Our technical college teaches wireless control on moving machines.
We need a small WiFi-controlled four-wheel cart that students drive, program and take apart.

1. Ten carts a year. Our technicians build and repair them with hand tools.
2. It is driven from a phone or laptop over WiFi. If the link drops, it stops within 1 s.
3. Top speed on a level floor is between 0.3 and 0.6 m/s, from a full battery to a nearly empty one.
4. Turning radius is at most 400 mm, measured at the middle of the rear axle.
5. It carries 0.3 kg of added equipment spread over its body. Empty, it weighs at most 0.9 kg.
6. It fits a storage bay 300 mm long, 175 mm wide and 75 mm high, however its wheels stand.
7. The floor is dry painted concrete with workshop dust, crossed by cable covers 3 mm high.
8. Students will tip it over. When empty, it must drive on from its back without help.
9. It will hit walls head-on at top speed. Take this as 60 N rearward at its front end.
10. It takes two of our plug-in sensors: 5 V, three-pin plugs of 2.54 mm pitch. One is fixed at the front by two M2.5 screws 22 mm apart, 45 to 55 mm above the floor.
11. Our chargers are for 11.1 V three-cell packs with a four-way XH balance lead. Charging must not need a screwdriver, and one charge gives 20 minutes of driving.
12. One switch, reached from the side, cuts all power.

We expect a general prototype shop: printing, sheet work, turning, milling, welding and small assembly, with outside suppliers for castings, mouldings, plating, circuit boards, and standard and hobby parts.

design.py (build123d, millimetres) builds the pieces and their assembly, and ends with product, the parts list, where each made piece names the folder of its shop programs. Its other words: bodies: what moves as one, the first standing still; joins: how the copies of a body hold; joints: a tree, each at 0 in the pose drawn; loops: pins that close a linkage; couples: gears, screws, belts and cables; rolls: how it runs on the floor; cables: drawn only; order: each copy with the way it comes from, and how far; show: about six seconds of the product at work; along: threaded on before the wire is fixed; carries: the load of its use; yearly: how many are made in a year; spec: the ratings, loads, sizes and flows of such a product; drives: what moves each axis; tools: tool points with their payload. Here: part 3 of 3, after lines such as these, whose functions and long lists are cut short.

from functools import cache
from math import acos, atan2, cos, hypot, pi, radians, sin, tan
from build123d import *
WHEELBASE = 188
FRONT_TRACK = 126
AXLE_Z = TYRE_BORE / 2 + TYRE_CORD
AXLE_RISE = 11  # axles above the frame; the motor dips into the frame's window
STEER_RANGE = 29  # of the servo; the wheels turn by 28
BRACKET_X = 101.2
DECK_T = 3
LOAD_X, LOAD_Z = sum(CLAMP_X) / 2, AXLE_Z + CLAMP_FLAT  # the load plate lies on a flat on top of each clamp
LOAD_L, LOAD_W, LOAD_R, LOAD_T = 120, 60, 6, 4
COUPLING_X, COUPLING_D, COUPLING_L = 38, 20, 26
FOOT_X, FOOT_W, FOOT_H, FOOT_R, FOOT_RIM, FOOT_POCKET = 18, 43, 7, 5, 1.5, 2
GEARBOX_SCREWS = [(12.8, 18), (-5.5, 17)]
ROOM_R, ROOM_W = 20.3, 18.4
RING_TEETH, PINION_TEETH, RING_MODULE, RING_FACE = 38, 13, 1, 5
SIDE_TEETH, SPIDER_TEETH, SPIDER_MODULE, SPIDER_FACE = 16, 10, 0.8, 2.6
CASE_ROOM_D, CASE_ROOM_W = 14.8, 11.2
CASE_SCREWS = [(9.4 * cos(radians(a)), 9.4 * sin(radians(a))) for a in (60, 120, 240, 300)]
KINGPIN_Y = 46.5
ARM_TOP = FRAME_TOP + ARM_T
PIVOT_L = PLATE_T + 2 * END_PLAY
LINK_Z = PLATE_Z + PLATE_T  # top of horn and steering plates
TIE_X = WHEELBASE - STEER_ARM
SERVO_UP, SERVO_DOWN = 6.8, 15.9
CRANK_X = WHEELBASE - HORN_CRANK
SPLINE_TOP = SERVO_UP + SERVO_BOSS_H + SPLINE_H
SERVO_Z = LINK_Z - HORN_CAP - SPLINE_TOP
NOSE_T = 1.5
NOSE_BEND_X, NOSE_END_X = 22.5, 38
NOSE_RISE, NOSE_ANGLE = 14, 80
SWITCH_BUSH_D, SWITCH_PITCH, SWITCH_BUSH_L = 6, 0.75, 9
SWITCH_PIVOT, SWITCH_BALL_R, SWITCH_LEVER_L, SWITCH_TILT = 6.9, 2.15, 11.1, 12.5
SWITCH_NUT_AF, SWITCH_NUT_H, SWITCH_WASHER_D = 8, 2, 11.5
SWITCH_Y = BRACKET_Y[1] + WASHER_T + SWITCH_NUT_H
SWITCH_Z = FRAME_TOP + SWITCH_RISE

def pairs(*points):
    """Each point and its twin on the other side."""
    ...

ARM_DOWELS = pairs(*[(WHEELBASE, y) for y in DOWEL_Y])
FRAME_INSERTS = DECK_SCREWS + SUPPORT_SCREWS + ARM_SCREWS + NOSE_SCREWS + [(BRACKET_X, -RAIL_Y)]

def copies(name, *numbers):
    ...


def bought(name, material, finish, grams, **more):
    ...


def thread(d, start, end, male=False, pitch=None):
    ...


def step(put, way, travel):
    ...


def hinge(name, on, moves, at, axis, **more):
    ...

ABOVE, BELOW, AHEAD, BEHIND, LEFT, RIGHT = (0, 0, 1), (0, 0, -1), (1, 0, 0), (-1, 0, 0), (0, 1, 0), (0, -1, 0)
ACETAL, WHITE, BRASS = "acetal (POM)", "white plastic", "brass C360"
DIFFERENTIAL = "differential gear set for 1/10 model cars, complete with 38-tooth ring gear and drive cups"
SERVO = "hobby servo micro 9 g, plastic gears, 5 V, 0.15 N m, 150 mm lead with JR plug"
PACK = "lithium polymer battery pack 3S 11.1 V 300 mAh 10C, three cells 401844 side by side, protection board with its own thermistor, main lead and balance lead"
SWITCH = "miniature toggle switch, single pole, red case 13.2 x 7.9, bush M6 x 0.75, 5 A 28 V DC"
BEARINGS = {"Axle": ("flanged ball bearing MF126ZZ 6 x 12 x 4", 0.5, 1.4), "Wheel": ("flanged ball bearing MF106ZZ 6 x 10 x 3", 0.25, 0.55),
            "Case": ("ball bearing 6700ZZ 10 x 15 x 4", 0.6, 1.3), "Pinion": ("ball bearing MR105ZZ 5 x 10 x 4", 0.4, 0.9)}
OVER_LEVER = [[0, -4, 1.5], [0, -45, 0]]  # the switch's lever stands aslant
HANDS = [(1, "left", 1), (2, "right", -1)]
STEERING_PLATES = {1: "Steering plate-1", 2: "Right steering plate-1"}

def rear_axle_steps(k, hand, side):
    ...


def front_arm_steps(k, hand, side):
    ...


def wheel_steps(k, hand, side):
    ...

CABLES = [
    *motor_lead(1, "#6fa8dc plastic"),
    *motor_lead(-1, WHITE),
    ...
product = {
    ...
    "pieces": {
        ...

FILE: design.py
        "Gearbox rear": bought("gearbox housing for 1/10 model cars, rear half", "PA6-GF30", "#2b2d31 plastic", 16, threads=[
            thread(2.5, (x, y, -AXLE_RISE), (x, y, FOOT_H - AXLE_RISE)) for x, y in pairs(GEARBOX_SCREWS[1])]),
        "Pinion": bought("bevel pinion for 1/10 model cars, 13 teeth, module 1, hardened", "steel", "steel", 8),
        "Ring gear": bought(DIFFERENTIAL, "zinc", "zinc", 22),
        "Differential case": bought(DIFFERENTIAL, "PA6-GF30", "black plastic", 5, threads=[thread(2, (x, y, CASE_ROOM_W / 2), (x, y, CASE_ROOM_W / 2 - 6)) for x, y in CASE_SCREWS]),
        "Case screw": bought(DIFFERENTIAL, "steel", "blackened steel", 0.2),
        "Spider pin": bought(DIFFERENTIAL, "steel", "steel", 0.5),
        "Spider gear": bought(DIFFERENTIAL, "sintered steel", "steel", 0.7),
        "Side gear": bought(DIFFERENTIAL, "sintered steel", "steel", 1.4),
        "Drive cup": bought(DIFFERENTIAL, "steel", "blackened steel", 5.5),
        **{f"{use} bearing {ring} ring": bought(name, "steel", "steel", g) for use, (name, *grams) in BEARINGS.items() for ring, g in zip(("inner", "outer"), grams)},
        "Servo case": bought(SERVO, "PC", "#1424a8 plastic", 8.6),
        "Servo output": bought(SERVO, ACETAL, WHITE, 0.4, threads=[thread(2, (0, 0, SPLINE_TOP), (0, 0, SPLINE_TOP - 5))]),
        "Servo horn": bought("cross horn for micro servos, 21-tooth spline; front arm snipped off and fifth hole drilled out by hand", ACETAL, WHITE, 0.4),
        "Switch bush": bought(SWITCH, "brass", "nickel plated", 1.8, threads=[thread(SWITCH_BUSH_D, (0, 0, 0), (0, 0, SWITCH_BUSH_L), True, SWITCH_PITCH)]),
        "Switch case": bought(SWITCH, "thermoset plastic", "#d81e2c plastic", 1.2),
        "Switch tags": bought(SWITCH, "brass", "tinned", 0.2),
        "Switch lever": bought(SWITCH, "brass", "chrome", 0.8),
        "Switch nut": bought("panel nut M6 x 0.75, 8 across flats", "brass", "nickel plated", 0.4, threads=[thread(SWITCH_BUSH_D, (0, 0, 0), (0, 0, SWITCH_NUT_H), pitch=SWITCH_PITCH)]),
        "Switch washer": bought("keyed panel washer with locking tab 6.2 x 11.5 x 0.5", "steel", "nickel plated", 0.3),
        "Battery": bought(PACK, "lithium polymer", "#3a6fc4 plastic", 24),
        "Balance plug": bought("plug JST XHP-4, 2.5 pitch, 3 A, on the balance lead", "PA6", WHITE, 0.4),
        "Tyre": bought("O-ring JIS B 2401 P53, nitrile 70 Shore A", "rubber NBR", "black rubber", 5.7),
        "Frame insert": {"bought": "INSERT M3x4"},
        "Deck insert": bought("knurled insert M2 x 3", "brass", "nickel plated", 0.1, threads=[thread(2, (0, 0, 0), (0, 0, -DECK_T))]),
        "Drive pin": {"bought": "ISO2338 2x10", "finish": "brass"},
        "Arm dowel": {"bought": "ISO2338 2.5x8"},
        "Hub pin": bought("slotted spring pin ISO 8752 2 x 12, heavy duty, 2.82 kN", "spring steel", "blackened steel", 0.18),
        "Deck screw": {"bought": "ISO10642 M3x8", "finish": "brass"},
        "Support screw": {"bought": "ISO7045 M3x8"},
        "Arm screw": {"bought": "ISO7045 M3x16"},
        "Nose screw": {"bought": "ISO7045 M3x18"},
        "Nose washer": {"bought": "ISO7089 M3"},
        "Bracket screw": {"bought": "ISO7045 M3x6", "finish": "brass"},
        "Bracket washer": {"bought": "ISO7089 M3", "finish": "brass"},
        "Housing screw": {"bought": "ISO7045 M2.5x12"},
        "Gearbox screw": {"bought": "ISO7045 M2.5x10"},
        "Sensor board screw": {"bought": "ISO7045 M2.5x8"},
        "Clamp screw": {"bought": "ISO10642 M2.5x10"},
        "Load plate screw": {"bought": "ISO10642 M2.5x8"},
        "Controller screw": {"bought": "ISO10642 M2.5x8"},
        "Controller nut": {"bought": "ISO10511 M2.5"},
        "Mount screw": {"bought": "ISO10642 M2x8"},
        "Motor lock screw": {"bought": "ISO7045 M2x6"},
        "Wheel screw": {"bought": "ISO7045 M2x10"},
        "Steering plate screw": {"bought": "ISO7045 M2x8"},
        "Knuckle plate screw": {"bought": "ISO7045 M2x8"},
        "Servo screw": {"bought": "ISO7045 M2x8"},
        "Horn screw": {"bought": "ISO7045 M2x5"},
        "Pivot screw": {"bought": "ISO7045 M2x8", "finish": "brass"},
        "Horn pivot screw": {"bought": "ISO7045 M2x8", "finish": "brass"},
        "Pivot nut": {"bought": "ISO4032 M2", "finish": "brass"},
        "Horn pivot nut": {"bought": "ISO4032 M2", "finish": "brass"},
        "Stub screw": {"bought": "ISO10642 M3x10"},
        "Coupling screw": {"bought": "ISO4026 M3x8", "finish": "blackened steel"},
        "Collar screw": {"bought": "ISO4026 M3x3", "finish": "blackened steel"},
        "Tray screw": {"bought": "ISO10642 M2x10", "finish": "zinc steel"},
    },
    "bodies": {
        "frame": ["Frame-1"],
        "drive shaft": ["Motor shaft-1", "Coupling-1", *copies("Coupling screw", 1, 2), "Pinion spacer-1", "Pinion-1", *copies("Pinion bearing inner ring", 1, 2)],
        "differential case": ["Ring gear-1", "Differential case-1", "Spider pin-1", *copies("Case screw", 1, 2, 3, 4), *copies("Case bearing inner ring", 1, 2)],
        "upper spider": ["Spider gear-1"],
        "lower spider": ["Spider gear-2"],
        **{f"{hand} rear wheel": [
            *[f"{name}-{k}" for name in ("Side gear", "Drive cup", "Half shaft", "Drive pin", "Collar", "Collar screw", "Axle bearing inner ring", "Rear hub", "Hub pin", "Wheel disc", "Tyre")],
            *copies("Wheel screw", 3 * k - 2, 3 * k - 1, 3 * k)] for k, hand, _ in HANDS},
        "horn": ["Servo output-1", "Servo horn-1", "Horn screw-1", "Horn pivot screw-1", "Pivot bush-3", *copies("Horn pivot nut", 1, 2)],
        "tie bar": ["Tie bar-1"],
        **{f"{hand} knuckle": [
            *[f"{name}-{k}" for name in ("Knuckle block", "Knuckle plate", "Stub axle", "Stub screw", "Wheel spacer", "Pivot bush", "Pivot screw", "Pivot nut")],
            STEERING_PLATES[k], *copies("Wheel bearing inner ring", k, k + 2),
            *copies("Steering plate screw", 2 * k - 1, 2 * k), *copies("Knuckle plate screw", 2 * k - 1, 2 * k), f"Collar-{k + 2}", f"Collar screw-{k + 2}"] for k, hand, _ in HANDS},
        **{f"{hand} front wheel": [f"Wheel disc-{k + 2}", f"Tyre-{k + 2}", *copies("Wheel bearing outer ring", k, k + 2)] for k, hand, _ in HANDS},
        "switch lever": ["Switch lever-1"],
    },
    # Screws in metal threads without a lock nut are set with medium threadlocker, which no join here names
    "joins": [
        *[[f"Frame insert-{k + 1}", "Frame-1", "press"] for k in range(len(FRAME_INSERTS))],  # melted in from the deck's side
        *[[f"{piece}-{k}", f"{seat}-{k}", "press"] for k in (1, 2) for piece, seat in (("Axle bearing outer ring", "Axle support"), ("Kingpin", "Front arm"))],
        *[[f"Wheel bearing outer ring-{n}", f"Wheel disc-{k + 2}", "press"] for k in (1, 2) for n in (k, k + 2)],
        *[[f"Tyre-{k}", f"Wheel disc-{k}", "press"] for k in (1, 2, 3, 4)],  # stretched over the rim into its groove
        *[[f"Pinion bearing outer ring-{k}", "Gearbox front-1", "press"] for k in (1, 2)],
        ["Case bearing inner ring-1", "Ring gear-1", "press"],
        ["Case bearing inner ring-2", "Differential case-1", "press"],
        *[[f"Drive pin-{k}", f"Half shaft-{k}", "glue"] for k in (1, 2)],  # retaining compound; the hole's wall carries the torque
        *[[name, "Deck-1", "glue"] for name in (*copies("Deck insert", 1, 2), *copies("Controller screw", 1, 2, 3, 4))],  # epoxy; the screws stay in as studs
        *[[f"Hub pin-{k}", f"{seat}-{k}", "press"] for k in (1, 2) for seat in ("Half shaft", "Rear hub")],
        *[[f"Arm dowel-{k + 1}", "Frame-1", "press"] for k in range(len(ARM_DOWELS))],
        ["Capacitor-1", "Motor can-1", "solder"],  # to the two insulated tags, which are drawn as part of the can
    ],
    "joints": [
        hinge("drive", "frame", "drive shaft", (COUPLING_X, 0, AXLE_Z), AHEAD),
        hinge("rear axle", "frame", "differential case", (0, 0, AXLE_Z), LEFT),
        *[hinge(f"{hand} half shaft", "differential case", f"{hand} rear wheel", (0, side * ROOM_W / 2, AXLE_Z), LEFT) for _, hand, side in HANDS],
        hinge("upper spider", "differential case", "upper spider", (0, 0, AXLE_Z + CASE_ROOM_W / 2), ABOVE),
        hinge("lower spider", "differential case", "lower spider", (0, 0, AXLE_Z - CASE_ROOM_W / 2), BELOW),
        hinge("steering", "frame", "horn", (WHEELBASE, 0, SERVO_Z + SERVO_UP), ABOVE, range=[-STEER_RANGE, STEER_RANGE]),
        *[hinge(f"{hand} kingpin", "frame", f"{hand} knuckle", (WHEELBASE, side * KINGPIN_Y, AXLE_Z), ABOVE) for _, hand, side in HANDS],
        hinge("tie bar", "left knuckle", "tie bar", (TIE_X, KINGPIN_Y, LINK_Z + PIVOT_L / 2), ABOVE),
        *[hinge(f"{hand} front wheel", f"{hand} knuckle", f"{hand} front wheel", (WHEELBASE, side * FRONT_TRACK / 2, AXLE_Z), LEFT) for _, hand, side in HANDS],
        hinge("switch", "frame", "switch lever", (BRACKET_X, SWITCH_Y - SWITCH_PIVOT, SWITCH_Z), AHEAD, range=[0, 2 * SWITCH_TILT], holds_by=["Switch lever-1", "Switch bush-1"]),
    ],
    "loops": [
        {"between": ["tie bar", "right knuckle"], "at": [TIE_X, -KINGPIN_Y, LINK_Z + PIVOT_L / 2], "axis": list(ABOVE)},
        {"between": ["tie bar", "horn"], "type": "slot", "at": [CRANK_X, 0, LINK_Z + PIVOT_L / 2], "axis": list(ABOVE), "along": list(AHEAD)},
    ],
    "couples": [
        {"follows": "rear axle", "drive": "drive", "ratio": -PINION_TEETH / RING_TEETH, "between": ["Ring gear-1", "Pinion-1"]},
        {"follows": "upper spider", "drive": "left half shaft", "ratio": -SIDE_TEETH / SPIDER_TEETH, "between": ["Spider gear-1", "Side gear-1"]},
        {"follows": "lower spider", "drive": "left half shaft", "ratio": -SIDE_TEETH / SPIDER_TEETH, "between": ["Spider gear-2", "Side gear-1"]},
        {"follows": "right half shaft", "drive": "upper spider", "ratio": SPIDER_TEETH / SIDE_TEETH, "between": ["Side gear-2", "Spider gear-1"]},
    ],
    "rolls": {"along": list(AHEAD), "wheels": [["rear axle", "Tyre-1"], ["rear axle", "Tyre-2"], ["left front wheel", "Tyre-3"], ["right front wheel", "Tyre-4"]], "driven_by": "rear axle"},
    "drives": [
        {"joint": "drive", "by": ["Motor gear head-1", "Motor shaft-1"], "rated": 0.04, "peak": 0.25, "speed": 399 * 6},
        {"joint": "steering", "by": ["Servo case-1", "Servo output-1"], "rated": 0.05, "peak": 0.15, "speed": 600},
    ],
    "tools": [{"on": "Load plate-1", "at": [LOAD_X, 0, LOAD_Z + LOAD_T], "payload_kg": 0.3}],
    "carries": [{"on": ["Load plate-1"], "newtons": 3}],
    # 11.1 V, 2.8 A peak: battery, red and black leads, J1, fuse 3 A, J2, two red leads, toggle switch. The switch cuts every rail, and is the stop.
    # The leads can't be swapped: J1 is a Pico-Lock of 2 ways at 2 pitch, J2 of 3 ways at 1.5 (the middle one empty), J3 of 2 ways at 1.5.
    # A diode SMBJ15A clamps the switched rail at about 18 V when the cart is pushed by hand; its capacitors, polymer and ceramic, take 35 V and more.
    # Charging, 12.6 V, 0.3 A: switch off, a 3S balance charger on the balance plug, four wires to the cells. Nothing is unscrewed, and J1 stays in.
    # Gearmotor, 0.36 A rated: bridge DRV8871 (3.6 A, limit set to 2.1 A), resettable fuse (holds 0.5 A, opens a stall in about a second), J3,
    # blue and white leads. The bridge brakes by shorting the motor.
    # 5 V, 2 A: step-down AP63205. Servo, 1 A stalled: J4 (2.54 pitch), its own lead and plug. Sensor board, 50 mA: J5, flat lead of four wires.
    # 3.3 V, 0.3 A: AMS1117, for the WiFi module, which pulses bridge and servo and reads both sensor inputs. There is no encoder and no brake.
    "cables": CABLES,
    "order": [
        {"put": ["Frame-1"]},
        step(copies("Frame insert", *range(1, len(FRAME_INSERTS) + 1)), BELOW, 8),
        step(copies("Arm dowel", 1, 2, 3, 4), BELOW, 12),
        {"group": "differential", "steps": [
            {"put": ["Differential case-1", "Ring gear-1", "Spider pin-1", *copies("Case screw", 1, 2, 3, 4), *[f"{name}-{k}" for name in ("Spider gear", "Side gear", "Drive cup") for k in (1, 2)]]},
            *[step([f"Case bearing inner ring-{k}", f"Case bearing outer ring-{k}"], (0, side, 0), 20) for k, _, side in HANDS]]},
        {"group": "gearbox", "steps": [
            {"put": ["Gearbox front-1"]},
            step(["Pinion bearing outer ring-1", "Pinion bearing inner ring-1"], BEHIND, 30),
            step(["Pinion bearing outer ring-2", "Pinion bearing inner ring-2"], AHEAD, 10),
            step("Pinion-1", BEHIND, 50), step("@differential", BEHIND, 30), step("Gearbox rear-1", BEHIND, 30), step(copies("Housing screw", 1, 2), BEHIND, 25),
            step("Pinion spacer-1", AHEAD, 12), step("Coupling-1", AHEAD, 12), step("Coupling screw-1", BELOW, 12)]},
        step("@gearbox", ABOVE, 30),
        step(copies("Gearbox screw", 1, 2, 3, 4), BELOW, 15),
        *[s for hand in HANDS for s in rear_axle_steps(*hand)],
        {"group": "motor", "steps": [
            {"put": ["Motor gear head-1", "Motor bush-1", "Motor can-1", "Motor shaft-1"]},
            step("Motor clamp-1", AHEAD, 45), step("Motor clamp-2", AHEAD, 15), step("Motor lock screw-1", LEFT, 10), step("Motor lock screw-2", RIGHT, 10),
            step("Capacitor-1", AHEAD, 10)]},
        {"put": ["@motor"], "path": [[10, 0, 0], [0, 0, 40]]},
        step(copies("Clamp screw", 1, 2, 3, 4), BELOW, 15),
        step("Coupling screw-2", BELOW, 25),
        step("Servo mount-1", ABOVE, 20),
        step(copies("Mount screw", 1, 2, 3, 4), BELOW, 12),
        step(["Servo case-1", "Servo output-1"], ABOVE, 30),
        step(copies("Servo screw", 1, 2), ABOVE, 20),
        *[s for hand in HANDS for s in front_arm_steps(*hand)],
        step("Nose plate-1", ABOVE, 20),
        step(copies("Nose washer", 1, 2), ABOVE, 20),
        step(copies("Nose screw", 1, 2), ABOVE, 30),
        {"group": "linkage", "steps": [
            {"put": ["Servo horn-1"]}, step("Horn pivot screw-1", BELOW, 12), step("Pivot bush-3", ABOVE, 10), step("Tie bar-1", ABOVE, 10),
            step("Horn pivot nut-1", ABOVE, 10), step("Horn pivot nut-2", ABOVE, 10)]},
        step("@linkage", ABOVE, 15),
        step(["Horn screw-1", *copies("Pivot bush", 1, 2)], ABOVE, 12),
        step(copies("Pivot screw", 1, 2), ABOVE, 12),
        step(copies("Pivot nut", 1, 2), BELOW, 5),
        {"group": "deck", "steps": [
            {"put": ["Deck-1"]}, step(copies("Deck insert", 1, 2), BELOW, 8), step(copies("Controller screw", 1, 2, 3, 4), ABOVE, 12),
            step("Controller board-1", BELOW, 12), step(copies("Controller nut", 1, 2, 3, 4), BELOW, 10),
            step("Sensor board-1", BELOW, 12), step(copies("Sensor board screw", 1, 2), BELOW, 12), step(copies("Round nut", 1, 2), ABOVE, 10)]},
        step("@deck", BELOW, 20),
        step(copies("Deck screw", 1, 2, 3, 4), BELOW, 15),
        {"group": "battery", "steps": [{"put": ["Battery tray-1"]}, step("Battery pad-1", ABOVE, 12), step("Battery-1", ABOVE, 12), step("Balance plug-1", ABOVE, 12)]},
        step("@battery", BELOW, 15),
        step(copies("Tray screw", 1, 2), BELOW, 15),
        {"group": "switch", "steps": [
            {"put": ["Switch bush-1", "Switch case-1", "Switch tags-1", "Switch lever-1"]},
            *[{"put": [name], "path": [[0, -off, 0], *OVER_LEVER]} for name, off in (("Switch nut-1", 9.5), ("Switch washer-1", 7.5), ("Switch bracket-1", 7), ("Switch nut-2", 5))]]},
        step("@switch", RIGHT, 30),
        step("Bracket washer-1", ABOVE, 35),
        step("Bracket screw-1", ABOVE, 35),
        step("Load plate-1", ABOVE, 20),
        step(copies("Load plate screw", 1, 2), ABOVE, 15),
        *[s for hand in HANDS for s in wheel_steps(*hand)],
    ],
    "show": [
        {"move": {"switch": 2 * SWITCH_TILT}, "seconds": 0.3},
        {"move": {"drive": -1440}, "seconds": 1.4},
        {"move": {"steering": STEER_RANGE, "drive": -2160, "left half shaft": -40}, "seconds": 1.2},
        {"move": {"steering": -STEER_RANGE, "drive": -2880, "left half shaft": 0}, "seconds": 1.3},
        {"move": {"steering": 0, "drive": 0}, "seconds": 1.8},
        {"move": {"switch": 0}, "seconds": 0.3},
    ],
    "spec": {
        "size": [259, 148, 66], "grams": 710, "volts": 11.1,  # the mass is an estimate
        "loads": [{"on": "Nose plate-1", "newtons": 60, "way": list(BEHIND), "at": [WHEELBASE + NOSE_END_X, 0, ARM_TOP + NOSE_RISE + NOSE_T / 2]}],  # a wall, met at top speed
    },
}
